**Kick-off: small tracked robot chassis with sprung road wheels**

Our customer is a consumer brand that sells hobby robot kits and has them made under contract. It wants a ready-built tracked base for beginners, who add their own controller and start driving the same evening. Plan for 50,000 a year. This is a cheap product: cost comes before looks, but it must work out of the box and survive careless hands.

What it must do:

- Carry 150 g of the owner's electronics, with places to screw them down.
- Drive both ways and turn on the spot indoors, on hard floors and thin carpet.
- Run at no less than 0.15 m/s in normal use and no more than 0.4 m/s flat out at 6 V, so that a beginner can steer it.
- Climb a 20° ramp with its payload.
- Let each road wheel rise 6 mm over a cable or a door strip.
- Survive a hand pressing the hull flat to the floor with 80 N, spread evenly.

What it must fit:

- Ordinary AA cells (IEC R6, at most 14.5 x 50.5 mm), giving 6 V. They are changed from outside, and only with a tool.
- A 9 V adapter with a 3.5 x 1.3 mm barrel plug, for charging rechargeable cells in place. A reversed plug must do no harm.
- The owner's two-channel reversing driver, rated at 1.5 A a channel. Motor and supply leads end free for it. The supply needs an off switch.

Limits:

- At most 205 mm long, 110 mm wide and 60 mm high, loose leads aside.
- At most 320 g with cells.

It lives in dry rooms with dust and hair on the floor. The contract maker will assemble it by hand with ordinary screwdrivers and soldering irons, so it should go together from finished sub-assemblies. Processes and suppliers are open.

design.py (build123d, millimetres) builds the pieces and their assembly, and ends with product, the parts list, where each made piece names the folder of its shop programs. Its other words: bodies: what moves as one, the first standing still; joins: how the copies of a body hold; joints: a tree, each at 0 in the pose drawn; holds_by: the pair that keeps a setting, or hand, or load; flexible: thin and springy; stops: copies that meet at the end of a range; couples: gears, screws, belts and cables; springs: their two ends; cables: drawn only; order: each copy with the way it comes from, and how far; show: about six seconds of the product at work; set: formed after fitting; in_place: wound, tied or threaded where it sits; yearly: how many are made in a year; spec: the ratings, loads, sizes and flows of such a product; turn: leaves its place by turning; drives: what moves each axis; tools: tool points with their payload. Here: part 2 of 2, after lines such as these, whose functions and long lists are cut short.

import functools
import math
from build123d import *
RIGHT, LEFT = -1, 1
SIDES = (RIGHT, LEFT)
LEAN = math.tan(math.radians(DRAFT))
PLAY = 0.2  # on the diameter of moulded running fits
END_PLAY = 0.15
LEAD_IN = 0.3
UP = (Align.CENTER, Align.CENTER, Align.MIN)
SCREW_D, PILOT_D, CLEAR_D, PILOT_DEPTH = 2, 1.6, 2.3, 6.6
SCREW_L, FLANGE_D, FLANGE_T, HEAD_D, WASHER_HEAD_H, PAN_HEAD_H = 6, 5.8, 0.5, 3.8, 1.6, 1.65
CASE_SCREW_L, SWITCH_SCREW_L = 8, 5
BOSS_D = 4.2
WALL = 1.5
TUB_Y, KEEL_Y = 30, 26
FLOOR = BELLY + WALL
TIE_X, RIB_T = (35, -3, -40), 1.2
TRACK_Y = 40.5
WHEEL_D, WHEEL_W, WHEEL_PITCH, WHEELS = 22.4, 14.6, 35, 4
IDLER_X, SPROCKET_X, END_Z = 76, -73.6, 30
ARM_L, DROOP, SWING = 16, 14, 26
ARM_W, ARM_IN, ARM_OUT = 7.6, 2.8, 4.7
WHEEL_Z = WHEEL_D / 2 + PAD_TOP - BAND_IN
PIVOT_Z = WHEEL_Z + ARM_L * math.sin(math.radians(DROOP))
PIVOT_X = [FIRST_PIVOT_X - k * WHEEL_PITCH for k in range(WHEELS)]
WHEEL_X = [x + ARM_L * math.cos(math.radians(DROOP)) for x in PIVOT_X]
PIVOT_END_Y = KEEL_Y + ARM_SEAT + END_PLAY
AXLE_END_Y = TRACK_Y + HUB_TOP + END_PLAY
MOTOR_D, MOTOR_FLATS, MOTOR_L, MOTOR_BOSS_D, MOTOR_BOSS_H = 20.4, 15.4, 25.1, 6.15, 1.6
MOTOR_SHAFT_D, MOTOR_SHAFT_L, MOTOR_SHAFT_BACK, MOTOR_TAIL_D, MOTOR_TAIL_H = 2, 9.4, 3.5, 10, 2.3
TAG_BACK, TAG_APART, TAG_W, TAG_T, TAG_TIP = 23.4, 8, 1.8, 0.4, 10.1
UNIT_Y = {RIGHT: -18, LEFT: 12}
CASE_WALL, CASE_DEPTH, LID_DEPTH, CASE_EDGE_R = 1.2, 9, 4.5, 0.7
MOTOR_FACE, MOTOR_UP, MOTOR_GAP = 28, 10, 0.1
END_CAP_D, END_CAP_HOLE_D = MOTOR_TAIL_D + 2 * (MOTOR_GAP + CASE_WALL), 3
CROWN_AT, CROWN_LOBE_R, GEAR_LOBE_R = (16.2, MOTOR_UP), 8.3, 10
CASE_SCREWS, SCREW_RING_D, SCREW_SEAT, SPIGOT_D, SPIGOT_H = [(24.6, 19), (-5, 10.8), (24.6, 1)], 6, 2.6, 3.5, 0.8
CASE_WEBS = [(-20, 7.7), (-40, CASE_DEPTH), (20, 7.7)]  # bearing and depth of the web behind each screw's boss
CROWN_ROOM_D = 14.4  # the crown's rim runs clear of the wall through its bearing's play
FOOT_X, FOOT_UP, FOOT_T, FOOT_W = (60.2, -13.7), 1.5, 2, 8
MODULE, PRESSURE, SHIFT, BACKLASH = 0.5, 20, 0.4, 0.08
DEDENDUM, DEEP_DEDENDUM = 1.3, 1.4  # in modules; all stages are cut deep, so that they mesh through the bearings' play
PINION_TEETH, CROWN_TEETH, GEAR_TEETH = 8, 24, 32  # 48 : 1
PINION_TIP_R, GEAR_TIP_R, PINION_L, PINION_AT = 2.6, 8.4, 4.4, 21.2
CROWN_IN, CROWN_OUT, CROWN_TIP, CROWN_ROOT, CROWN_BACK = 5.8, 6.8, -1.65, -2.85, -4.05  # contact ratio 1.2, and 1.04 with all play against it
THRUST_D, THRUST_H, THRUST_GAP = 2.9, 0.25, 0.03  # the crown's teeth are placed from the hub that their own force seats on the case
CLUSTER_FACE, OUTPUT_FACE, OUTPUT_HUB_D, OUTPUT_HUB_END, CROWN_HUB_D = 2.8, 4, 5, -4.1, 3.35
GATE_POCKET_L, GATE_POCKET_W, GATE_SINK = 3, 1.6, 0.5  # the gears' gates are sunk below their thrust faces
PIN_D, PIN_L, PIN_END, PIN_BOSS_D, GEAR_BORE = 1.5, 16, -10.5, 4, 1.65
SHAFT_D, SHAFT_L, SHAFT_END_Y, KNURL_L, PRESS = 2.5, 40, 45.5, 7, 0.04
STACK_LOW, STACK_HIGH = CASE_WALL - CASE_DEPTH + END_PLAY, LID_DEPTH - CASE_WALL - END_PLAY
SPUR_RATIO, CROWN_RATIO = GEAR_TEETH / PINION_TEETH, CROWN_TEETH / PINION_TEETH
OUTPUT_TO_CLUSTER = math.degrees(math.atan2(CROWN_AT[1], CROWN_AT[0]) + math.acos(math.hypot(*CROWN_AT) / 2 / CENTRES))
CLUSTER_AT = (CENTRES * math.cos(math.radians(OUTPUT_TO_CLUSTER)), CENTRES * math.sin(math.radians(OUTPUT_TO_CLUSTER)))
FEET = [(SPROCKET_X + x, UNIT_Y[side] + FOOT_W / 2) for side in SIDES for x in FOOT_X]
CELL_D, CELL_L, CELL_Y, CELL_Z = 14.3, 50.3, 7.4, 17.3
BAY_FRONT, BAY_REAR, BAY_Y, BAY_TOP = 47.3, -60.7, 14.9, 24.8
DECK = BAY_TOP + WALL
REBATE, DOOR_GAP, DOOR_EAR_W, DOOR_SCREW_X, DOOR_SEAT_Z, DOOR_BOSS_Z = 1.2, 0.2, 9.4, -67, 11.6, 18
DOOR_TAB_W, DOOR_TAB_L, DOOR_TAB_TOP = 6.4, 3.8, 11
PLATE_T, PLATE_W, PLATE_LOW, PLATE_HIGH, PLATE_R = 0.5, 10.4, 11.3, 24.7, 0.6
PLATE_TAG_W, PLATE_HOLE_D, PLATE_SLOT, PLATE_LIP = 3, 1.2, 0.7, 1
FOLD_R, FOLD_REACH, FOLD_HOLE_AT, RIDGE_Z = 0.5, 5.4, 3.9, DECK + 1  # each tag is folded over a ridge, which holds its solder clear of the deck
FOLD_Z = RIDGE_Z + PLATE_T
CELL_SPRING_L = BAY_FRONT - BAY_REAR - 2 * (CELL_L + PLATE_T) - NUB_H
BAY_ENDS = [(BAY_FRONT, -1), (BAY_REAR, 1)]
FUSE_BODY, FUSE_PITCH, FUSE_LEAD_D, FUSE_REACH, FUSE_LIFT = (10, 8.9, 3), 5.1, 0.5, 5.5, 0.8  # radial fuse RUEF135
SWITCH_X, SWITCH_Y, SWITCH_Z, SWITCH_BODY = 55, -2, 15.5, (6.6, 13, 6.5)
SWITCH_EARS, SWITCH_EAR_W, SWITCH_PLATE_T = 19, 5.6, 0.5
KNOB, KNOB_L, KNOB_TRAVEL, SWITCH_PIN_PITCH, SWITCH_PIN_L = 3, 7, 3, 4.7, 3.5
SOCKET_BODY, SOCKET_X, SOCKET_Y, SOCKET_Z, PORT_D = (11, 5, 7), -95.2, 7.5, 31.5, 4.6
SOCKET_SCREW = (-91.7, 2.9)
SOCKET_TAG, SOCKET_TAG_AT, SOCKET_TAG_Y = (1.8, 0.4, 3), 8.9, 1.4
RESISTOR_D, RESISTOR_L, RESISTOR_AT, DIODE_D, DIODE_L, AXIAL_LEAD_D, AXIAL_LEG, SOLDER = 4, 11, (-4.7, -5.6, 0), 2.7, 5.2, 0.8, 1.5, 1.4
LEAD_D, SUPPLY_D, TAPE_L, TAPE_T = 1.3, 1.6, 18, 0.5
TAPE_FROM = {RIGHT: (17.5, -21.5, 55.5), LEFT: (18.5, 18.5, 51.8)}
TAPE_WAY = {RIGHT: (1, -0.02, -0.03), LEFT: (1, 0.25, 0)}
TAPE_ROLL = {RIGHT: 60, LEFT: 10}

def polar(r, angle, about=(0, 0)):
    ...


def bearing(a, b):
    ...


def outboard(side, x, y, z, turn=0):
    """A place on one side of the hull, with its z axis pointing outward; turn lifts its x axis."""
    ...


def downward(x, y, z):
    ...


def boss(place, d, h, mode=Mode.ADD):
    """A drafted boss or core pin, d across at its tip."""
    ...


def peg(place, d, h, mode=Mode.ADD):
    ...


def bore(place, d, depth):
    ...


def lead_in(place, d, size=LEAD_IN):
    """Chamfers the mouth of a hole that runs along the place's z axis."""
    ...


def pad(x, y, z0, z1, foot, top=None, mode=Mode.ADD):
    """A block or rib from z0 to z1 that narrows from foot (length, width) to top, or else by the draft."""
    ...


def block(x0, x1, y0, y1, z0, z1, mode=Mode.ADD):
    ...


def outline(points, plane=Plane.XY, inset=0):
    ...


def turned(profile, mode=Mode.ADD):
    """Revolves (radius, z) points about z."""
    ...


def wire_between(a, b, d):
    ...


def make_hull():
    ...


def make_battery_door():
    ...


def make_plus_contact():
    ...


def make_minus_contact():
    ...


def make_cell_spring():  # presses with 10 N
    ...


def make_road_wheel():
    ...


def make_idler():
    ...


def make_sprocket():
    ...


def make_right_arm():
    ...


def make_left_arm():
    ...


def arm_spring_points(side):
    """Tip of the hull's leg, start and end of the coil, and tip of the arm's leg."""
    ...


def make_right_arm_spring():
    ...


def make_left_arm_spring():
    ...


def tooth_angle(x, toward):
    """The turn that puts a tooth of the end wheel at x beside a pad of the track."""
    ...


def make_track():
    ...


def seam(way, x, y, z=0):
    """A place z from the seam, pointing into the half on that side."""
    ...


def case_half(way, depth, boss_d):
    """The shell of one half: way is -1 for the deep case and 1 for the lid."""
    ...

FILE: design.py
def make_gear_case():
    with BuildPart() as case:
        case_half(-1, CASE_DEPTH, BOSS_D)
        boss(seam(-1, *CROWN_AT), CROWN_ROOM_D, CASE_DEPTH - CASE_WALL, Mode.SUBTRACT)
        for at, (toward, depth) in zip(CASE_SCREWS, CASE_WEBS):
            boss(seam(-1, *polar(BOSS_D / 2, toward, at)), RIB_T, depth)
            peg((*at, 0), SPIGOT_D, SPIGOT_H)
            boss(seam(-1, *at, -SPIGOT_H), PILOT_D - 0.15, CASE_DEPTH + SPIGOT_H, Mode.SUBTRACT)
        # Part of a collar keeps the output gear clear of the cluster
        floor, top, r = CASE_WALL - CASE_DEPTH, OUTPUT_HUB_END - END_PLAY, SHAFT_D / 2 + 2 * PLAY
        collar = [(r, floor), (r + 1.5, floor), (r + 1.4, top), (r + 0.1, top)]
        revolve(outline(collar, Plane.XZ.rotated((0, 0, OUTPUT_TO_CLUSTER + 80))), Axis.Z, 200)
        for x, root in zip(FOOT_X, (MOTOR_FACE + MOTOR_L + 0.8, CASE_WALL / 2 - GEAR_LOBE_R + 0.3)):
            tip = x + math.copysign(FLANGE_D / 2 + 0.3, x)
            pad((root + tip) / 2, FOOT_UP + FOOT_T / 2, 0, -FOOT_W, (abs(tip - root), FOOT_T + FOOT_W * LEAN))
            bore(Location((x, 0, -FOOT_W / 2), (-90, 0, 0)), CLEAR_D, 2 * FOOT_T + FOOT_UP)
        # A web ties the end cap to the front foot
        pad(MOTOR_FACE + MOTOR_L + MOTOR_TAIL_H, FOOT_UP + FOOT_T + 0.4, 0, -END_CAP_D / 4, (MOTOR_TAIL_H, 1.4))
    return case.part


def make_gear_case_lid():
    with BuildPart() as lid:
        case_half(1, LID_DEPTH, SCREW_RING_D)
        tag_x, tag_y = MOTOR_FACE + TAG_BACK, TAG_APART / 2 + 0.8
        block(tag_x - TAG_W / 2 - 0.4, tag_x + TAG_W / 2 + 0.4, MOTOR_UP - tag_y, MOTOR_UP + tag_y, LID_DEPTH, 2 * CASE_DEPTH, Mode.SUBTRACT)
        for at in CASE_SCREWS:
            bore(seam(1, *at), SPIGOT_D + 0.1, SPIGOT_H + 0.1)
            bore(seam(1, *at), CLEAR_D, LID_DEPTH)
            bore(seam(1, *at, SCREW_SEAT), HEAD_D + 0.3, LID_DEPTH - SCREW_SEAT)
    return lid.part


def half_tooth(teeth, shift, r):
    """Half the angle of an involute tooth at radius r, in radians."""
    alpha, pitch_r = math.radians(PRESSURE), MODULE * teeth / 2
    involute = lambda a: math.tan(a) - a
    thickness = MODULE * (math.pi / 2 + 2 * shift * math.tan(alpha)) - BACKLASH / 2
    return thickness / (2 * pitch_r) + involute(alpha) - involute(math.acos(min(pitch_r * math.cos(alpha) / r, 1)))


def spur(teeth, z0, z1, dedendum=DEEP_DEDENDUM):
    """Involute teeth from z0 to z1, the first on +x; pinions are shifted out and wheels in."""
    shift, tip = (SHIFT, PINION_TIP_R) if teeth == PINION_TEETH else (-SHIFT, GEAR_TIP_R)
    root, base = MODULE * (teeth / 2 - dedendum + shift), MODULE * teeth / 2 * math.cos(math.radians(PRESSURE))
    with BuildSketch(Plane.XY.offset(z0)) as gear:
        with BuildLine():
            for k in range(teeth):
                at = lambda r, way, tooth=k: polar(r, 360 * tooth / teeth + way * math.degrees(half_tooth(teeth, shift, r)))
                for way in (-1, 1):
                    Line(at(root, way), at(base, way))
                    ThreePointArc(at(base, way), at((base + tip) / 2, way), at(tip, way))
                Line(at(tip, -1), at(tip, 1))
                Line(at(root, 1), at(root, -1, k + 1))
        make_face()
    extrude(gear.sketch, z1 - z0, dir=(0, 0, 1))


def gate_pocket(face):
    """A notch across one side of a hub's end face, at the height face; the gate lies on its floor."""
    block(0, GATE_POCKET_L, -GATE_POCKET_W / 2, GATE_POCKET_W / 2, face, face - math.copysign(GATE_SINK, face), Mode.SUBTRACT)


def make_motor_pinion():
    with BuildPart() as pinion:
        spur(PINION_TEETH, 0, PINION_L, DEDENDUM)
        bore((0, 0, 0), MOTOR_SHAFT_D - PRESS, PINION_L)
        lead_in((0, 0, 0), MOTOR_SHAFT_D - PRESS, 0.15)
    return pinion.part


def crown_tooth(r):
    """The section of a crown tooth at radius r: the rack that the pinion rolls on there."""
    rolling = r / CROWN_RATIO
    slope = math.tan(math.acos(MODULE * PINION_TEETH / 2 * math.cos(math.radians(PRESSURE)) / rolling))
    half = rolling * (math.pi / PINION_TEETH - half_tooth(PINION_TEETH, SHIFT, rolling)) - BACKLASH / 2
    tip, root = (half - (z + rolling) * slope for z in (CROWN_TIP, CROWN_ROOT - 0.05))
    return outline([(-root, CROWN_ROOT - 0.05), (root, CROWN_ROOT - 0.05), (tip, CROWN_TIP), (-tip, CROWN_TIP)], Plane.YZ.offset(r))


def make_crown_gear():
    low = CASE_WALL - CASE_DEPTH + THRUST_GAP
    with BuildPart() as tooth:
        loft([crown_tooth(CROWN_IN), crown_tooth(CROWN_OUT)], ruled=True)
    with BuildPart() as crown:
        peg((0, 0, CROWN_BACK), 2 * CROWN_OUT + 0.2, CROWN_ROOT - CROWN_BACK)
        with PolarLocations(0, CROWN_TEETH):
            add(tooth.part)
        spur(PINION_TEETH, low + THRUST_H, CROWN_BACK)
        peg((0, 0, low), THRUST_D, THRUST_H)
        boss((0, 0, CROWN_ROOT), CROWN_HUB_D, STACK_HIGH - CROWN_ROOT)
        bore((0, 0, low), GEAR_BORE, STACK_HIGH - low)
        lead_in((0, 0, low), GEAR_BORE, 0.15)
        gate_pocket(STACK_HIGH)
    return crown.part


def make_cluster_gear():
    low = STACK_LOW + 0.3
    with BuildPart() as cluster:
        spur(GEAR_TEETH, low, low + CLUSTER_FACE)
        spur(PINION_TEETH, low + CLUSTER_FACE, STACK_HIGH)
        peg((0, 0, STACK_LOW), PIN_BOSS_D, 0.3)
        turned([(2.2, low), (6, low), (5.9, low + CLUSTER_FACE / 2), (2.3, low + CLUSTER_FACE / 2)], Mode.SUBTRACT)
        bore((0, 0, STACK_LOW), GEAR_BORE, STACK_HIGH - STACK_LOW)
        lead_in((0, 0, STACK_LOW), GEAR_BORE, 0.2)
        gate_pocket(STACK_LOW)
    return cluster.part


def make_output_gear():
    face, hub = OUTPUT_FACE / 2, OUTPUT_HUB_D / 2
    with BuildPart() as gear:
        spur(GEAR_TEETH, -face, face)
        for way, end in ((-1, -OUTPUT_HUB_END), (1, STACK_HIGH)):
            turned([(0, way * face), (5.9, way * face), (5.8, way * 0.8), (0, way * 0.8)], Mode.SUBTRACT)
            turned([(0, 0), (hub + 0.05, 0), (hub, way * end), (0, way * end)])
        bore((0, 0, OUTPUT_HUB_END), SHAFT_D - PRESS, STACK_HIGH - OUTPUT_HUB_END)
        for mouth in (Location((0, 0, OUTPUT_HUB_END)), downward(0, 0, STACK_HIGH)):
            lead_in(mouth, SHAFT_D - PRESS)
        gate_pocket(STACK_HIGH)
    return gear.part


def rod(d, length, lead):
    with BuildPart() as part:
        peg((0, 0, 0), d, length)
        chamfer(part.edges().filter_by(GeomType.CIRCLE), lead)
    return part.part


def make_output_shaft():  # knurled under the gear and the sprocket
    return rod(SHAFT_D, SHAFT_L, LEAD_IN)


# ---------------------------------------------------------------- bought parts

def make_gear_pin():
    return rod(PIN_D, PIN_L, 0.15)


def tapping_screw(length, flange):
    r, top = SCREW_D / 2, WASHER_HEAD_H if flange else PAN_HEAD_H
    with BuildPart() as screw:
        turned([(0, -length), (0.2, -length), (r, 1.6 - length), (r, 0), (HEAD_D / 2, 0), (HEAD_D / 2, top - 0.7), (HEAD_D / 2 - 0.6, top), (0, top)])
        if flange:
            peg((0, 0, 0), FLANGE_D, flange)
        for size in ((2.4, 0.55), (0.55, 2.4)):
            pad(0, 0, top, top - 1.2, size, (min(size[0], 0.9), min(size[1], 0.9)), Mode.SUBTRACT)
    return screw.part


def make_washer_screw():
    return tapping_screw(SCREW_L, FLANGE_T)


def make_case_screw():
    return tapping_screw(CASE_SCREW_L, 0)


def make_switch_screw():
    return tapping_screw(SWITCH_SCREW_L, 0)


def make_motor():
    """The shaft points to +z from the front face at z = 0; the flats face x, and the tags stand on the +x flat."""
    with BuildPart() as motor:
        peg(downward(0, 0, 0), MOTOR_D, MOTOR_L)
        Box(MOTOR_FLATS, MOTOR_D, 2 * MOTOR_L, mode=Mode.INTERSECT)
        fillet(motor.faces().sort_by(Axis.Z)[-1].edges(), 0.8)
        peg((0, 0, 0), MOTOR_BOSS_D, MOTOR_BOSS_H)
        peg(downward(0, 0, -MOTOR_L), MOTOR_TAIL_D, MOTOR_TAIL_H)
        bore(downward(0, 0, MOTOR_BOSS_H), MOTOR_SHAFT_D + 0.04, MOTOR_BOSS_H + MOTOR_L + MOTOR_TAIL_H)
        for side in SIDES:
            block(MOTOR_FLATS / 2, TAG_TIP, (side * TAG_APART - TAG_T) / 2, (side * TAG_APART + TAG_T) / 2, -TAG_BACK - TAG_W / 2, TAG_W / 2 - TAG_BACK)
    return motor.part


def make_motor_shaft():  # knurled under the pinion
    with BuildPart() as shaft:
        peg(downward(0, 0, MOTOR_SHAFT_L), MOTOR_SHAFT_D, MOTOR_SHAFT_L + MOTOR_L + MOTOR_SHAFT_BACK)
        chamfer(shaft.edges().filter_by(GeomType.CIRCLE), 0.2)
    return shaft.part


def make_capacitor():
    """A ceramic disc ahead of the case; its origin lies between the two tags that its legs are soldered to."""
    disc, foot = Vector(0, 4.3, -5.8), (TAG_APART - TAG_T) / 2
    with BuildPart() as capacitor:
        with Locations(Location(disc, (0, 90, 0))):
            Cylinder(2.5, 1.6)
        fillet(capacitor.edges().filter_by(GeomType.CIRCLE), 0.6)
        for side in SIDES:
            block(-0.5, 0.5, side * (foot - 0.9), side * foot, -TAG_W / 2, TAG_W / 2)
            start = Vector(0, side * (foot - 0.45), 0)
            wire_between(start, disc - (disc - start).normalized() * 1.5, 0.5)
    return capacitor.part


def make_fuse():
    """It lies flat over the deck; its origin is between the two rear tags, in whose holes its leads are soldered."""
    with BuildPart() as fuse:
        with Locations((FUSE_REACH, 0, FUSE_LIFT)):
            Box(*FUSE_BODY, align=(Align.MIN, Align.CENTER, Align.CENTER))
        fillet(fuse.edges(), 1)
        for side in SIDES:
            peg((0, side * CELL_Y, -2 * PLATE_T), PLATE_HOLE_D, 2 * PLATE_T + FUSE_LIFT + FUSE_LEAD_D)
            wire_between((0, side * CELL_Y, FUSE_LIFT), (FUSE_REACH + 0.5, side * FUSE_PITCH / 2, FUSE_LIFT), FUSE_LEAD_D)
    return fuse.part


def axial_part(start, way, d, length):
    """The body of a resistor or diode with a leg at each end; gives the far leg's tip."""
    start, way = Vector(start), Vector(way)
    with BuildPart(mode=Mode.PRIVATE) as body:
        wire_between(start + way * AXIAL_LEG, start + way * (AXIAL_LEG + length), d)
        fillet(body.edges().filter_by(GeomType.CIRCLE), d / 5)
    add(body.part)
    end = start + way * (length + 2 * AXIAL_LEG)
    wire_between(start, end, AXIAL_LEAD_D)
    return end


def make_resistor():
    """It hangs in free air over the tail; its origin is on the socket's plus tag."""
    with BuildPart() as resistor:
        block(-SOLDER / 2, SOLDER / 2, -SOLDER, 0, -SOLDER / 2, SOLDER / 2)
        wire_between((0, -SOLDER / 2, 0), RESISTOR_AT, AXIAL_LEAD_D)
        end = axial_part(RESISTOR_AT, (0, -1, 0), RESISTOR_D, RESISTOR_L)
        with Locations(RESISTOR_AT, end):
            Box(SOLDER, SOLDER, SOLDER)
    return resistor.part


def make_diode():
    """Its origin is the tip of its anode's leg, which is soldered to the resistor."""
    with BuildPart() as diode:
        block(0, SOLDER / 2, -SOLDER / 2, SOLDER / 2, -SOLDER / 2, SOLDER / 2)
        axial_part((0, 0, 0), (1, 0, 0), DIODE_D, DIODE_L)
    return diode.part


def make_cell():
    r = CELL_D / 2
    with BuildPart() as cell:
        turned([(0, 0), (r - 0.4, 0), (r, 0.5), (r, CELL_L - 1.7), (r - 0.4, CELL_L - 1.2), (2.55, CELL_L - 1.2), (2.55, CELL_L), (0, CELL_L)])
    return cell.part


def make_switch():
    width, length, height = SWITCH_BODY
    with BuildPart() as switch:
        with BuildSketch():
            SlotCenterToCenter(SWITCH_EARS, SWITCH_EAR_W, rotation=90)
            with GridLocations(0, SWITCH_EARS, 1, 2):
                Circle(CLEAR_D / 2, mode=Mode.SUBTRACT)
        extrude(amount=SWITCH_PLATE_T)
        Box(width, length, height, align=UP)
        with Locations((0, 0, SWITCH_PLATE_T)):
            Box(KNOB + 1.1, KNOB + KNOB_TRAVEL + 3.2, 3.1, align=UP, mode=Mode.SUBTRACT)
        Box(KNOB + 0.1, KNOB + KNOB_TRAVEL, 1, align=UP, mode=Mode.SUBTRACT)
        with Locations((0, 0, height)):
            with GridLocations(0, SWITCH_PIN_PITCH, 1, 3):
                Box(1.6, 0.7, SWITCH_PIN_L, align=UP)
    return switch.part


def make_switch_slider():
    with BuildPart() as slider:
        with Locations((0, 0, SWITCH_PLATE_T)):
            Box(KNOB + 1, KNOB + 3, 3, align=UP)
        block(-KNOB / 2, KNOB / 2, -KNOB / 2, KNOB / 2, -KNOB_L, SWITCH_PLATE_T)
    return slider.part


def make_socket():
    length, width, height = SOCKET_BODY
    with BuildPart() as socket:
        block(0, length, -width / 2, width / 2, 0, height)
        mouth = Location((0, 0, height / 2), (0, 90, 0))
        bore(mouth, 3.8, length - 2)  # takes a barrel plug 3.5 x 1.3
        peg(mouth * Location((0, 0, 1)), 1.3, length - 2)
        with Locations((SOCKET_TAG_AT, -SOCKET_TAG_Y, height), (SOCKET_TAG_AT, SOCKET_TAG_Y, height)):
            Box(*SOCKET_TAG, align=UP)
    return socket.part


def make_tape():
    with BuildPart() as tape:
        with BuildSketch():
            SlotCenterToCenter(LEAD_D, LEAD_D + 2 * TAPE_T)
            SlotCenterToCenter(LEAD_D, LEAD_D, mode=Mode.SUBTRACT)
        extrude(amount=TAPE_L)
    return tape.part


# ---------------------------------------------------------------- places

def unit(side, x=0, y=0, z=0, turn=0):
    """A place in a drive unit; both units stand the same way round."""
    return Location((SPROCKET_X, UNIT_Y[side], END_Z), (90, 0, 0)) * Location((x, y, z), (0, 0, turn))


def motor_place(side):
    return unit(side, MOTOR_FACE, MOTOR_UP) * Rotation(0, -90, 0)


def meshed(pinion_turn, toward):
    """The turn of a wheel that lies in the direction toward from its pinion."""
    return toward + 180 + (PINION_TEETH * (toward - pinion_turn) - 180) / GEAR_TEETH


def tape_place(side):
    return Plane(TAPE_FROM[side], x_dir=Vector(0, 0, 1).cross(Vector(TAPE_WAY[side])), z_dir=TAPE_WAY[side]).location * Rotation(0, 0, TAPE_ROLL[side])


def contact_place(end, way, y):
    return Plane((end, y, CELL_Z), x_dir=(0, way, 0), z_dir=(way, 0, 0)).location


CLUSTER_TURN = meshed(0, bearing(CROWN_AT, CLUSTER_AT))
OUTPUT_TURN = meshed(CLUSTER_TURN, OUTPUT_TO_CLUSTER + 180)
CONTACT_OUT = Location((0, 0, PLATE_T))
SOCKET_TAG_X, SOCKET_TAG_TOP = SOCKET_X + SOCKET_TAG_AT, SOCKET_Z + SOCKET_BODY[2] + SOCKET_TAG[2]
RESISTOR_PLACE = Location((SOCKET_TAG_X, SOCKET_Y - SOCKET_TAG_Y - SOCKET_TAG[1] / 2, SOCKET_TAG_TOP - SOLDER / 2))
DIODE_PLACE = RESISTOR_PLACE * Location(RESISTOR_AT) * Location((SOLDER / 2, -RESISTOR_L - 2 * AXIAL_LEG, 0))

if __name__ == "__main__":
    screw, case_screw, switch_screw = make_washer_screw(), make_case_screw(), make_switch_screw()
    wheel, idler, sprocket, track = make_road_wheel(), make_idler(), make_sprocket(), make_track()
    right_arm, left_arm, right_spring, left_spring = make_right_arm(), make_left_arm(), make_right_arm_spring(), make_left_arm_spring()
    case, lid, motor, motor_shaft, capacitor = make_gear_case(), make_gear_case_lid(), make_motor(), make_motor_shaft(), make_capacitor()
    pinion, crown, cluster, output_gear = make_motor_pinion(), make_crown_gear(), make_cluster_gear(), make_output_gear()
    pin, shaft, cell, cell_spring, tape = make_gear_pin(), make_output_shaft(), make_cell(), make_cell_spring(), make_tape()
    plus, minus = make_plus_contact(), make_minus_contact()
    assembly = Compound(children=[
        Location() * make_hull(),  # Hull-1
        Location() * make_battery_door(),  # Battery door-1
        downward(DOOR_SCREW_X, 0, DOOR_SEAT_Z - WALL) * screw,  # Door screw-1
        *[contact_place(end, way, way * CELL_Y) * plus for end, way in BAY_ENDS],  # Plus contact
        *[contact_place(end, way, -way * CELL_Y) * minus for end, way in BAY_ENDS],  # Minus contact
        *[contact_place(end, way, -way * CELL_Y) * CONTACT_OUT * cell_spring for end, way in BAY_ENDS],  # Cell spring
        Location((BAY_REAR + FOLD_HOLE_AT, 0, FOLD_Z)) * make_fuse(),  # Fuse-1
        *[contact_place(end, way, -way * CELL_Y) * Location((0, 0, PLATE_T + CELL_SPRING_L + k * CELL_L)) * cell for end, way in BAY_ENDS for k in range(2)],  # Cell
        Location((SWITCH_X, SWITCH_Y, SWITCH_Z)) * make_switch(),  # Switch-1
        Location((SWITCH_X, SWITCH_Y + KNOB_TRAVEL / 2, SWITCH_Z)) * make_switch_slider(),  # Switch slider-1
        *[Location((SWITCH_X, SWITCH_Y + side * SWITCH_EARS / 2, SWITCH_Z + SWITCH_PLATE_T)) * switch_screw for side in SIDES],  # Switch screw
        Location((SOCKET_X, SOCKET_Y, SOCKET_Z)) * make_socket(),  # Charging socket-1
        Location((*SOCKET_SCREW, SOCKET_Z + SOCKET_BODY[2])) * screw,  # Socket screw-1
        RESISTOR_PLACE * make_resistor(),  # Charging resistor-1
        DIODE_PLACE * make_diode(),  # Charging diode-1
        *[unit(side) * case for side in SIDES],  # Gear case
        *[unit(side) * lid for side in SIDES],  # Gear case lid
        *[unit(side, *at, SCREW_SEAT) * case_screw for side in SIDES for at in CASE_SCREWS],  # Case screw
        *[Location((x, y, END_Z + FOOT_UP + FOOT_T)) * screw for x, y in FEET],  # Mounting screw
        *[motor_place(side) * motor for side in SIDES],  # Motor
        *[motor_place(side) * motor_shaft for side in SIDES],  # Motor shaft
        *[motor_place(side) * Location((TAG_TIP - 0.5, 0, -TAG_BACK)) * capacitor for side in SIDES],  # Capacitor
        *[motor_place(side) * Location((0, 0, MOTOR_FACE - PINION_AT - PINION_L), (0, 0, 180 / PINION_TEETH)) * pinion for side in SIDES],  # Motor pinion
        *[unit(side, *at, PIN_END) * pin for side in SIDES for at in (CROWN_AT, CLUSTER_AT)],  # Gear pin
        *[unit(side, *CROWN_AT) * crown for side in SIDES],  # Crown gear
        *[unit(side, *CLUSTER_AT, turn=CLUSTER_TURN) * cluster for side in SIDES],  # Cluster gear
        *[unit(side, turn=OUTPUT_TURN) * output_gear for side in SIDES],  # Output gear

        *[outboard(side, SPROCKET_X, SHAFT_END_Y - SHAFT_L, END_Z) * shaft for side in SIDES],  # Output shaft
        *[outboard(side, SPROCKET_X, TRACK_Y, END_Z, tooth_angle(SPROCKET_X, -1)) * sprocket for side in SIDES],  # Sprocket
        *[outboard(side, IDLER_X, TRACK_Y, END_Z, tooth_angle(IDLER_X, 1)) * idler for side in SIDES],  # Idler
        *[outboard(side, IDLER_X, AXLE_END_Y, END_Z) * screw for side in SIDES],  # Idler screw
        *[outboard(RIGHT, x, KEEL_Y, PIVOT_Z, -DROOP) * right_arm for x in PIVOT_X],  # Right arm
        *[outboard(LEFT, x, KEEL_Y, PIVOT_Z, -DROOP) * left_arm for x in PIVOT_X],  # Left arm
        *[outboard(RIGHT, x, KEEL_Y, PIVOT_Z) * right_spring for x in PIVOT_X],  # Right arm spring
        *[outboard(LEFT, x, KEEL_Y, PIVOT_Z) * left_spring for x in PIVOT_X],  # Left arm spring
        *[outboard(side, x, PIVOT_END_Y, PIVOT_Z) * screw for side in SIDES for x in PIVOT_X],  # Pivot screw
        *[outboard(side, x, TRACK_Y, WHEEL_Z) * wheel for side in SIDES for x in WHEEL_X],  # Road wheel
        *[outboard(side, x, AXLE_END_Y, WHEEL_Z) * screw for side in SIDES for x in WHEEL_X],  # Wheel screw
        *[Location((0, side * TRACK_Y, 0), (90, 0, 0)) * track for side in SIDES],  # Track
        *[tape_place(side) * tape for side in SIDES],  # Tape
    ])

NAME = {RIGHT: "right", LEFT: "left"}
COPY = {RIGHT: 1, LEFT: 2}
STATIONS = [(side, k + 1, (COPY[side] - 1) * WHEELS + k + 1) for side in SIDES for k in range(WHEELS)]
BLACK, DARK_STEEL = "#1d1d20 plastic", "blackened steel"
MOTOR_RPM, MOTOR_STALL, MOTOR_RATED, EFFICIENCY = 11500, 0.0032, 0.001, 0.65  # at 6 V; N m
RATIO = CROWN_RATIO * SPUR_RATIO ** 2
MOTOR = f"130 DC motor 6 V 0.8 A stall {MOTOR_RPM} rpm, knurled shaft"
SWITCH = f"slide switch SPDT 3 A 30 V DC, ears {SWITCH_EARS} apart"


def point(place):
    return list(place.position)


def moulded(folder, material="ABS", finish=BLACK):
    return {"folder": folder, "material": material, "finish": finish}


def washer_screw():
    return {"bought": "washer-head tapping screw PWA 2x6", "material": "steel", "finish": DARK_STEEL, "grams": 0.3,
            "threads": [{"male": True, "d": SCREW_D, "pitch": -0.9, "from": [0, 0, 0], "to": [0, 0, -SCREW_L]}]}


def arm_name(side, k, what=""):
    return f"{NAME[side].title()} arm{what}-{k}"


def hinge(name, on, moves, place, axis=(0, 1, 0), **more):
    return {"name": name, "type": "hinge", "on": on, "moves": moves, "at": point(place), "axis": list(axis), **more}


def wire(d, colour, *points):
    ways = [Vector(b) - Vector(a) for a, b in zip(points[:1] + points[:-1], points[1:] + points[-1:])]
    return {"d": d, "finish": f"{colour} plastic", "through": [["hull", list(p), list(way.normalized())] for p, way in zip(points, ways)]}


def motor_lead(side, tag, colour, before, after):
    """From a motor's tag, through the tape, to the free end."""
    start = point(motor_place(side) * Location((TAG_TIP - 0.3, tag * (TAG_APART + TAG_T) / 2, -TAG_BACK)))
    taped = [point(tape_place(side) * Location((-tag * LEAD_D / 2, 0, z))) for z in (-4, -0.5, TAPE_L + 0.5, TAPE_L + 4)]
    return wire(LEAD_D, colour, start, *before, *taped, *after)


def unit_steps(side):
    n, lid_side = COPY[side], {"from": [0, -1, 0], "travel": SHAFT_L + 10}
    return [
        {"group": f"{NAME[side]} motor", "steps": [
            {"put": [f"Motor-{n}", f"Motor shaft-{n}"]},
            {"put": [f"Motor pinion-{n}"], "from": [-1, 0, 0], "travel": 12}]},
        {"group": f"{NAME[side]} output", "steps": [
            {"put": [f"Output shaft-{n}"]},
            {"put": [f"Output gear-{n}"], "from": [0, -side, 0], "travel": 20}]},
        {"group": f"{NAME[side]} unit", "steps": [
            {"put": [f"Gear case-{n}"]},
            {"put": [f"Gear pin-{2 * n - 1}", f"Gear pin-{2 * n}"], **lid_side},
            {"put": [f"Cluster gear-{n}"], **lid_side},
            {"put": [f"Crown gear-{n}"], **lid_side},
            {"put": [f"@{NAME[side]} output"], **lid_side},
            {"put": [f"@{NAME[side]} motor"], **lid_side},
            {"put": [f"Gear case lid-{n}"], **lid_side},
            {"put": [f"Case screw-{3 * n - k}" for k in range(3)], **lid_side},
            {"put": [f"Capacitor-{n}"], **lid_side},
            {"put": [f"Sprocket-{n}"], "from": [0, side, 0], "travel": 30}]}]


def running_gear_steps(side):
    n, out = COPY[side], {"from": [0, side, 0], "travel": 30}
    here = [station for station in STATIONS if station[0] == side]
    return [
        *[step for _, k, m in here for step in (
            {"group": f"{NAME[side]} sprung arm {k}", "steps": [
                {"put": [arm_name(side, k)]},
                {"put": [arm_name(side, k, " spring")], "from": [0, -side, 0], "travel": 10}]},
            {"put": [f"@{NAME[side]} sprung arm {k}"], **out},
            {"put": [f"Pivot screw-{m}"], **out})],
        {"put": [f"Road wheel-{m}" for _, _, m in here] + [f"Idler-{n}"], **out},
        {"put": [f"Wheel screw-{m}" for _, _, m in here] + [f"Idler screw-{n}"], **out}]


def arms(angles):
    return {f"{NAME[side]} arm {k}": angles[k - 1] for side, k, _ in STATIONS}


FROM_ABOVE, FROM_BELOW = {"from": [0, 0, 1], "travel": 50}, {"from": [0, 0, -1], "travel": 30}
PLUS_TAG, MINUS_TAG = ((BAY_FRONT - FOLD_HOLE_AT, side * CELL_Y, FOLD_Z) for side in SIDES)
SWITCH_IN, SWITCH_OUT = ((SWITCH_X, SWITCH_Y + k * SWITCH_PIN_PITCH, SWITCH_Z + SWITCH_BODY[2] + SWITCH_PIN_L) for k in range(2))
SOCKET_MINUS = (SOCKET_TAG_X, SOCKET_Y + SOCKET_TAG_Y, SOCKET_TAG_TOP)
DIODE_CATHODE = point(DIODE_PLACE * Location((DIODE_L + 2 * AXIAL_LEG, 0, 0)))

product = {
    "name": "Small tracked robot chassis with sprung road wheels",
    "yearly": 50000,
    "pieces": {
        "Hull": moulded("hull"),
        "Battery door": moulded("battery_door"),
        "Gear case": moulded("gear_case"),
        "Gear case lid": moulded("gear_case_lid"),
        "Road wheel": moulded("road_wheel"),
        "Idler": moulded("idler"),
        "Sprocket": moulded("sprocket"),
        "Right arm": moulded("right_arm", "acetal (POM)"),
        "Left arm": moulded("left_arm", "acetal (POM)"),
        "Track": moulded("track", "rubber NR", "black rubber"),
        "Motor pinion": moulded("motor_pinion", "PA6", "white plastic"),
        "Crown gear": moulded("crown_gear", "acetal (POM)", "white plastic"),
        "Cluster gear": moulded("cluster_gear", "PA6", "white plastic"),
        "Output gear": moulded("output_gear", "acetal (POM)", "white plastic"),
        "Output shaft": {"folder": "output_shaft", "material": "bolt steel 23MnB4", "finish": "nickel"},
        "Right arm spring": {"folder": "right_arm_spring", "material": "spring steel", "finish": DARK_STEEL, "flexible": True},
        "Left arm spring": {"folder": "left_arm_spring", "material": "spring steel", "finish": DARK_STEEL, "flexible": True},
        "Plus contact": {"folder": "plus_contact", "material": "steel DC01", "finish": "nickel", "set": True},
        "Minus contact": {"folder": "minus_contact", "material": "steel DC01", "finish": "nickel", "set": True},
        "Cell spring": {"folder": "cell_spring", "material": "spring steel", "finish": "nickel"},
        "Motor": {"bought": MOTOR, "material": "steel", "finish": "zinc steel", "grams": 17.2},
        "Motor shaft": {"bought": MOTOR, "material": "steel", "finish": "steel", "grams": 0.8},
        "Capacitor": {"bought": "ceramic disc capacitor 100 nF 50 V", "material": "ceramic", "finish": "#d2692e plastic", "grams": 0.1},
        "Fuse": {"bought": "resettable fuse RUEF135 1.35 A 30 V", "material": "HDPE", "finish": "#d8b53a plastic", "grams": 0.4},
        "Switch": {"bought": SWITCH, "material": "steel", "finish": "#b9702f plastic", "grams": 1.8},
        "Switch slider": {"bought": SWITCH, "material": "acetal (POM)", "finish": BLACK, "grams": 0.2},
        "Charging socket": {"bought": "DC socket DC-002 3.5 x 1.3 1 A", "material": "PBT-GF30", "finish": BLACK, "grams": 0.6},
        "Charging resistor": {"bought": "metal oxide resistor 22 ohm 2 W", "material": "ceramic", "finish": "#8c9096 plastic", "grams": 0.5},
        "Charging diode": {"bought": "rectifier diode 1N4001 1 A 50 V", "material": "bakelite", "finish": BLACK, "grams": 0.2},
        "Cell": {"bought": "CELL AA", "grams": 23},
        "Tape": {"bought": "paper masking tape 18 mm", "material": "card", "finish": "#efe9d6 plastic", "grams": 0.05},
        "Gear pin": {"bought": f"ISO2338 {PIN_D}x{PIN_L}"},
        "Case screw": {"bought": f"TAPPING {SCREW_D}x{CASE_SCREW_L}", "finish": DARK_STEEL},
        "Switch screw": {"bought": f"TAPPING {SCREW_D}x{SWITCH_SCREW_L}"},
        **{f"{where} screw": washer_screw() for where in ("Door", "Socket", "Mounting", "Idler", "Pivot", "Wheel")},
    },
    "bodies": {
        "hull": ["Hull-1"],
        "switch knob": ["Switch slider-1"],
        **{f"{NAME[side]} {body}": [f"{piece}-{COPY[side]}" for piece in pieces] for side in SIDES for body, pieces in (
            ("sprocket", ["Sprocket", "Output shaft", "Output gear"]), ("cluster", ["Cluster gear"]), ("crown", ["Crown gear"]),
            ("rotor", ["Motor shaft", "Motor pinion"]), ("idler", ["Idler"]))},
        **{f"{NAME[side]} arm {k}": [arm_name(side, k), f"Wheel screw-{m}"] for side, k, m in STATIONS},
        **{f"{NAME[side]} wheel {k}": [f"Road wheel-{m}"] for side, k, m in STATIONS},
    },
    "joins": [
        *[[f"{a}-{n}", f"{b}-{n}", how] for n in COPY.values() for a, b, how in (
            ("Motor pinion", "Motor shaft", "press"), ("Output gear", "Output shaft", "press"), ("Sprocket", "Output shaft", "press"), ("Capacitor", "Motor", "solder"))],
        *[[f"Cell spring-{n}", f"Minus contact-{n}", "crimp"] for n in (1, 2)],
        *[[f"Gear pin-{2 * n - k}", f"Gear case-{n}", "press"] for n in COPY.values() for k in range(2)],
        *[[f"{pole} contact-{n}", "Hull-1", "stake"] for pole in ("Plus", "Minus") for n in (1, 2)],
        ["Charging resistor-1", "Charging socket-1", "solder"], ["Charging diode-1", "Charging resistor-1", "solder"],
        ["Fuse-1", "Plus contact-2", "solder"], ["Fuse-1", "Minus contact-2", "solder"],
    ],
    "joints": [
        *[hinge(f"{NAME[side]} drive", "hull", f"{NAME[side]} sprocket", unit(side)) for side in SIDES],
        *[hinge(f"{NAME[side]} cluster", "hull", f"{NAME[side]} cluster", unit(side, *CLUSTER_AT)) for side in SIDES],
        *[hinge(f"{NAME[side]} crown", "hull", f"{NAME[side]} crown", unit(side, *CROWN_AT)) for side in SIDES],
        *[hinge(f"{NAME[side]} rotor", "hull", f"{NAME[side]} rotor", motor_place(side), (1, 0, 0)) for side in SIDES],
        *[hinge(f"{NAME[side]} idler", "hull", f"{NAME[side]} idler", outboard(side, IDLER_X, TRACK_Y, END_Z)) for side in SIDES],
        *[hinge(f"{NAME[side]} arm {k}", "hull", f"{NAME[side]} arm {k}", outboard(side, PIVOT_X[k - 1], KEEL_Y + ARM_IN, PIVOT_Z), (0, -1, 0), range=[0, SWING]) for side, k, _ in STATIONS],
        *[hinge(f"{NAME[side]} wheel {k}", f"{NAME[side]} arm {k}", f"{NAME[side]} wheel {k}", outboard(side, WHEEL_X[k - 1], TRACK_Y, WHEEL_Z)) for side, k, _ in STATIONS],
        {"name": "switch", "type": "slide", "on": "hull", "moves": "switch knob", "at": [SWITCH_X, SWITCH_Y, SWITCH_Z], "axis": [0, 1, 0], "range": [-KNOB_TRAVEL, 0],
         "holds_by": ["Switch-1", "Switch slider-1"]},
    ],
    "stops": [
        *[{"joint": f"{NAME[side]} arm {k}", "at": end, "between": [arm_name(side, k), "Hull-1"]} for side, k, _ in STATIONS for end in (0, SWING)],
        *[{"joint": "switch", "at": end, "between": ["Switch slider-1", "Switch-1"]} for end in (-KNOB_TRAVEL, 0)],
    ],
    "couples": [couple for side, n in COPY.items() for couple in (
        {"follows": f"{NAME[side]} cluster", "drive": f"{NAME[side]} drive", "ratio": -SPUR_RATIO, "between": [f"Cluster gear-{n}", f"Output gear-{n}"]},
        {"follows": f"{NAME[side]} crown", "drive": f"{NAME[side]} cluster", "ratio": -SPUR_RATIO, "between": [f"Crown gear-{n}", f"Cluster gear-{n}"]},
        {"follows": f"{NAME[side]} rotor", "drive": f"{NAME[side]} crown", "ratio": -CROWN_RATIO, "between": [f"Motor pinion-{n}", f"Crown gear-{n}"]},
        {"follows": f"{NAME[side]} idler", "drive": f"{NAME[side]} drive", "between": [f"Idler-{n}", f"Sprocket-{n}"], "belt": f"Track-{n}"},
        *[{"follows": f"{NAME[side]} wheel {k}", "drive": f"{NAME[side]} drive", "between": [f"Road wheel-{m}", f"Sprocket-{n}"], "belt": f"Track-{n}"}
          for here, k, m in STATIONS if here == side])],
    "springs": [
        {"copy": arm_name(side, k, " spring"),
         "from": ["hull", point(outboard(side, PIVOT_X[k - 1], KEEL_Y, PIVOT_Z) * Location(arm_spring_points(side)[0]))],
         "to": [f"{NAME[side]} arm {k}", point(outboard(side, PIVOT_X[k - 1], KEEL_Y, PIVOT_Z) * Location(arm_spring_points(side)[-1]))]} for side, k, _ in STATIONS],
    "drives": [{"joint": f"{NAME[side]} drive", "by": [f"Motor-{n}", f"Motor shaft-{n}"], "rated": round(MOTOR_RATED * RATIO * EFFICIENCY, 3),
                "peak": round(MOTOR_STALL * RATIO * EFFICIENCY, 3), "speed": round(MOTOR_RPM * 6 / RATIO), "brake": False} for side, n in COPY.items()],
    "tools": [{"on": "Hull-1", "at": [15, 0, DECK], "payload_kg": 0.15}],
    # Supply: one rail, four AA cells in series, 6 V (4.8 V rechargeable), 1.6 A with both motors stalled.
    #   front minus tag -> two cells -> rear plus tag -> fuse (holds 1.35 A, trips at 2.7 A) -> rear minus tag -> two cells -> front plus tag.
    #   front plus tag -> red loop -> slide switch (3 A) -> red tail; front minus tag -> black tail. The two tails, 24 AWG, feed the owner's driver;
    #   they lie unstripped beside the battery box
    # Charging, rechargeable cells only, from a 9 V adapter: socket's pin -> 22 ohm -> diode -> red wire -> front plus tag; black wire -> front minus tag.
    #   That gives 0.12 to 0.17 A (0.3 A from 12 V), nothing from a reversed plug, and the cells can't feed the pin.
    #   The chassis is sold without driver, sensors or brakes.
    "cables": [
        wire(SUPPLY_D, "red", PLUS_TAG, (46.5, -5, 35), (48.5, -1.5, 44), (51, -1.8, 50.5), (56, -4, 53.5), (60.8, -6.3, 50.5), (61.5, -6, 43.5), (57, -3, 32.5), SWITCH_IN),
        wire(SUPPLY_D, "red", SWITCH_OUT, (56.5, 6.5, 25.5), (59, 12, 22), (58, 18, 18), (52, 20.8, 14), (42, 21, 12)),
        wire(LEAD_D, "black", MINUS_TAG, (44.5, 12, 29), (46, 18, 26.5), (46.5, 20, 20), (43.5, 19.5, 15), (37, 19.5, 13)),
        wire(SUPPLY_D, "red", PLUS_TAG, (39, -6.5, 35.5), (18, -4.5, 43), (-15, -3.5, 49.5), (-43, -2.5, 48.5), (-60, -1.5, 45.5), (-72, -2.5, 44.5), (-80, -5, 44.8), (-83, -9.5, 44.5), DIODE_CATHODE),
        wire(LEAD_D, "black", MINUS_TAG, (39, 7, 33), (20, 4, 37), (-15, -1, 47), (-43, -0.5, 46.5), (-63, 1.5, 44), (-76, 4.3, 43.5), (-82.5, 6.3, 43.3), SOCKET_MINUS),
        motor_lead(RIGHT, 1, "red", [(-20.3, -27.8, 48.5), (-14, -26.8, 53.7), (0, -24.3, 55.7)], [(51, -21, 53.3), (65, -17.5, 46)]),
        motor_lead(RIGHT, -1, "black", [(-17.5, -27.7, 36.3), (-14, -25.7, 39.8), (-13.3, -24.8, 45.5), (-10, -24.3, 52.5), (0, -22.3, 56.7)], [(49, -18, 52), (60, -12, 42)]),
        motor_lead(LEFT, 1, "red", [(-19.8, 2.2, 49), (-12, 5.5, 53.5), (3, 12.7, 53.5)], [(46, 24.7, 52.3), (56, 28.5, 50.5)]),
        motor_lead(LEFT, -1, "black", [(-17.5, 2.3, 36.3), (-14, 4.3, 39.8), (-13, 5.2, 45.5), (-9, 7.3, 51.2), (3, 15, 52)], [(45, 26, 50.5), (51, 26.5, 48.5)]),
    ],
    "order": [
        *unit_steps(RIGHT), *unit_steps(LEFT),
        *[{"group": f"minus end {n}", "steps": [{"put": [f"Minus contact-{n}"]}, {"put": [f"Cell spring-{n}"], "from": [way, 0, 0], "travel": 10}]}
          for n, (_, way) in enumerate(BAY_ENDS, 1)],
        {"put": ["Hull-1"]},
        {"put": ["Plus contact-1", "Plus contact-2"], **FROM_BELOW}, {"put": ["@minus end 1"], **FROM_BELOW}, {"put": ["@minus end 2"], **FROM_BELOW},
        {"put": ["Fuse-1"], **FROM_ABOVE},
        {"put": ["Switch-1", "Switch slider-1"], **FROM_ABOVE},
        {"put": ["Charging socket-1"], **FROM_ABOVE},
        {"put": ["Switch screw-1", "Switch screw-2", "Socket screw-1"], **FROM_ABOVE},
        *running_gear_steps(RIGHT), *running_gear_steps(LEFT),
        {"put": ["@right unit"], **FROM_ABOVE}, {"put": ["@left unit"], **FROM_ABOVE},
        {"put": [f"Mounting screw-{k + 1}" for k in range(len(FEET))], **FROM_ABOVE},
        {"put": ["Charging resistor-1"], **FROM_ABOVE}, {"put": ["Charging diode-1"], **FROM_ABOVE},
        {"put": ["Track-1", "Track-2"], "in_place": "opened"},  # each loop is stretched over its wheels by hand
        {"put": ["Cell-1", "Cell-3"], **FROM_BELOW}, {"put": ["Cell-2", "Cell-4"], **FROM_BELOW},
        {"put": ["Battery door-1"], "turn": {"at": [BAY_FRONT + WALL + DOOR_GAP, 0, FLOOR], "axis": [0, -1, 0], "angle": 3}, "path": [[-DOOR_TAB_L - 0.5, 0, -0.2], [0, 0, -20]]},
        {"put": ["Door screw-1"], **FROM_BELOW},
        {"put": ["Tape-1", "Tape-2"], "in_place": "wound"},
    ],
    "show": [
        {"move": {"right drive": 360, "left drive": 360}, "seconds": 1.6, "steady": True},
        {"move": arms([SWING, 10, 0, 0]), "seconds": 0.5},
        {"move": arms([0, SWING, SWING, 0]), "seconds": 0.5},
        {"move": arms([0, 0, 10, SWING]), "seconds": 0.5},
        {"move": arms([0, 0, 0, 0]), "seconds": 0.4},
        {"move": {"right drive": 720, "left drive": 0}, "seconds": 1.6, "steady": True},
        {"move": {"switch": -KNOB_TRAVEL}, "seconds": 0.4},
    ],
    "spec": {"size": [185, 97, None], "grams": 258, "volts": 6},
}
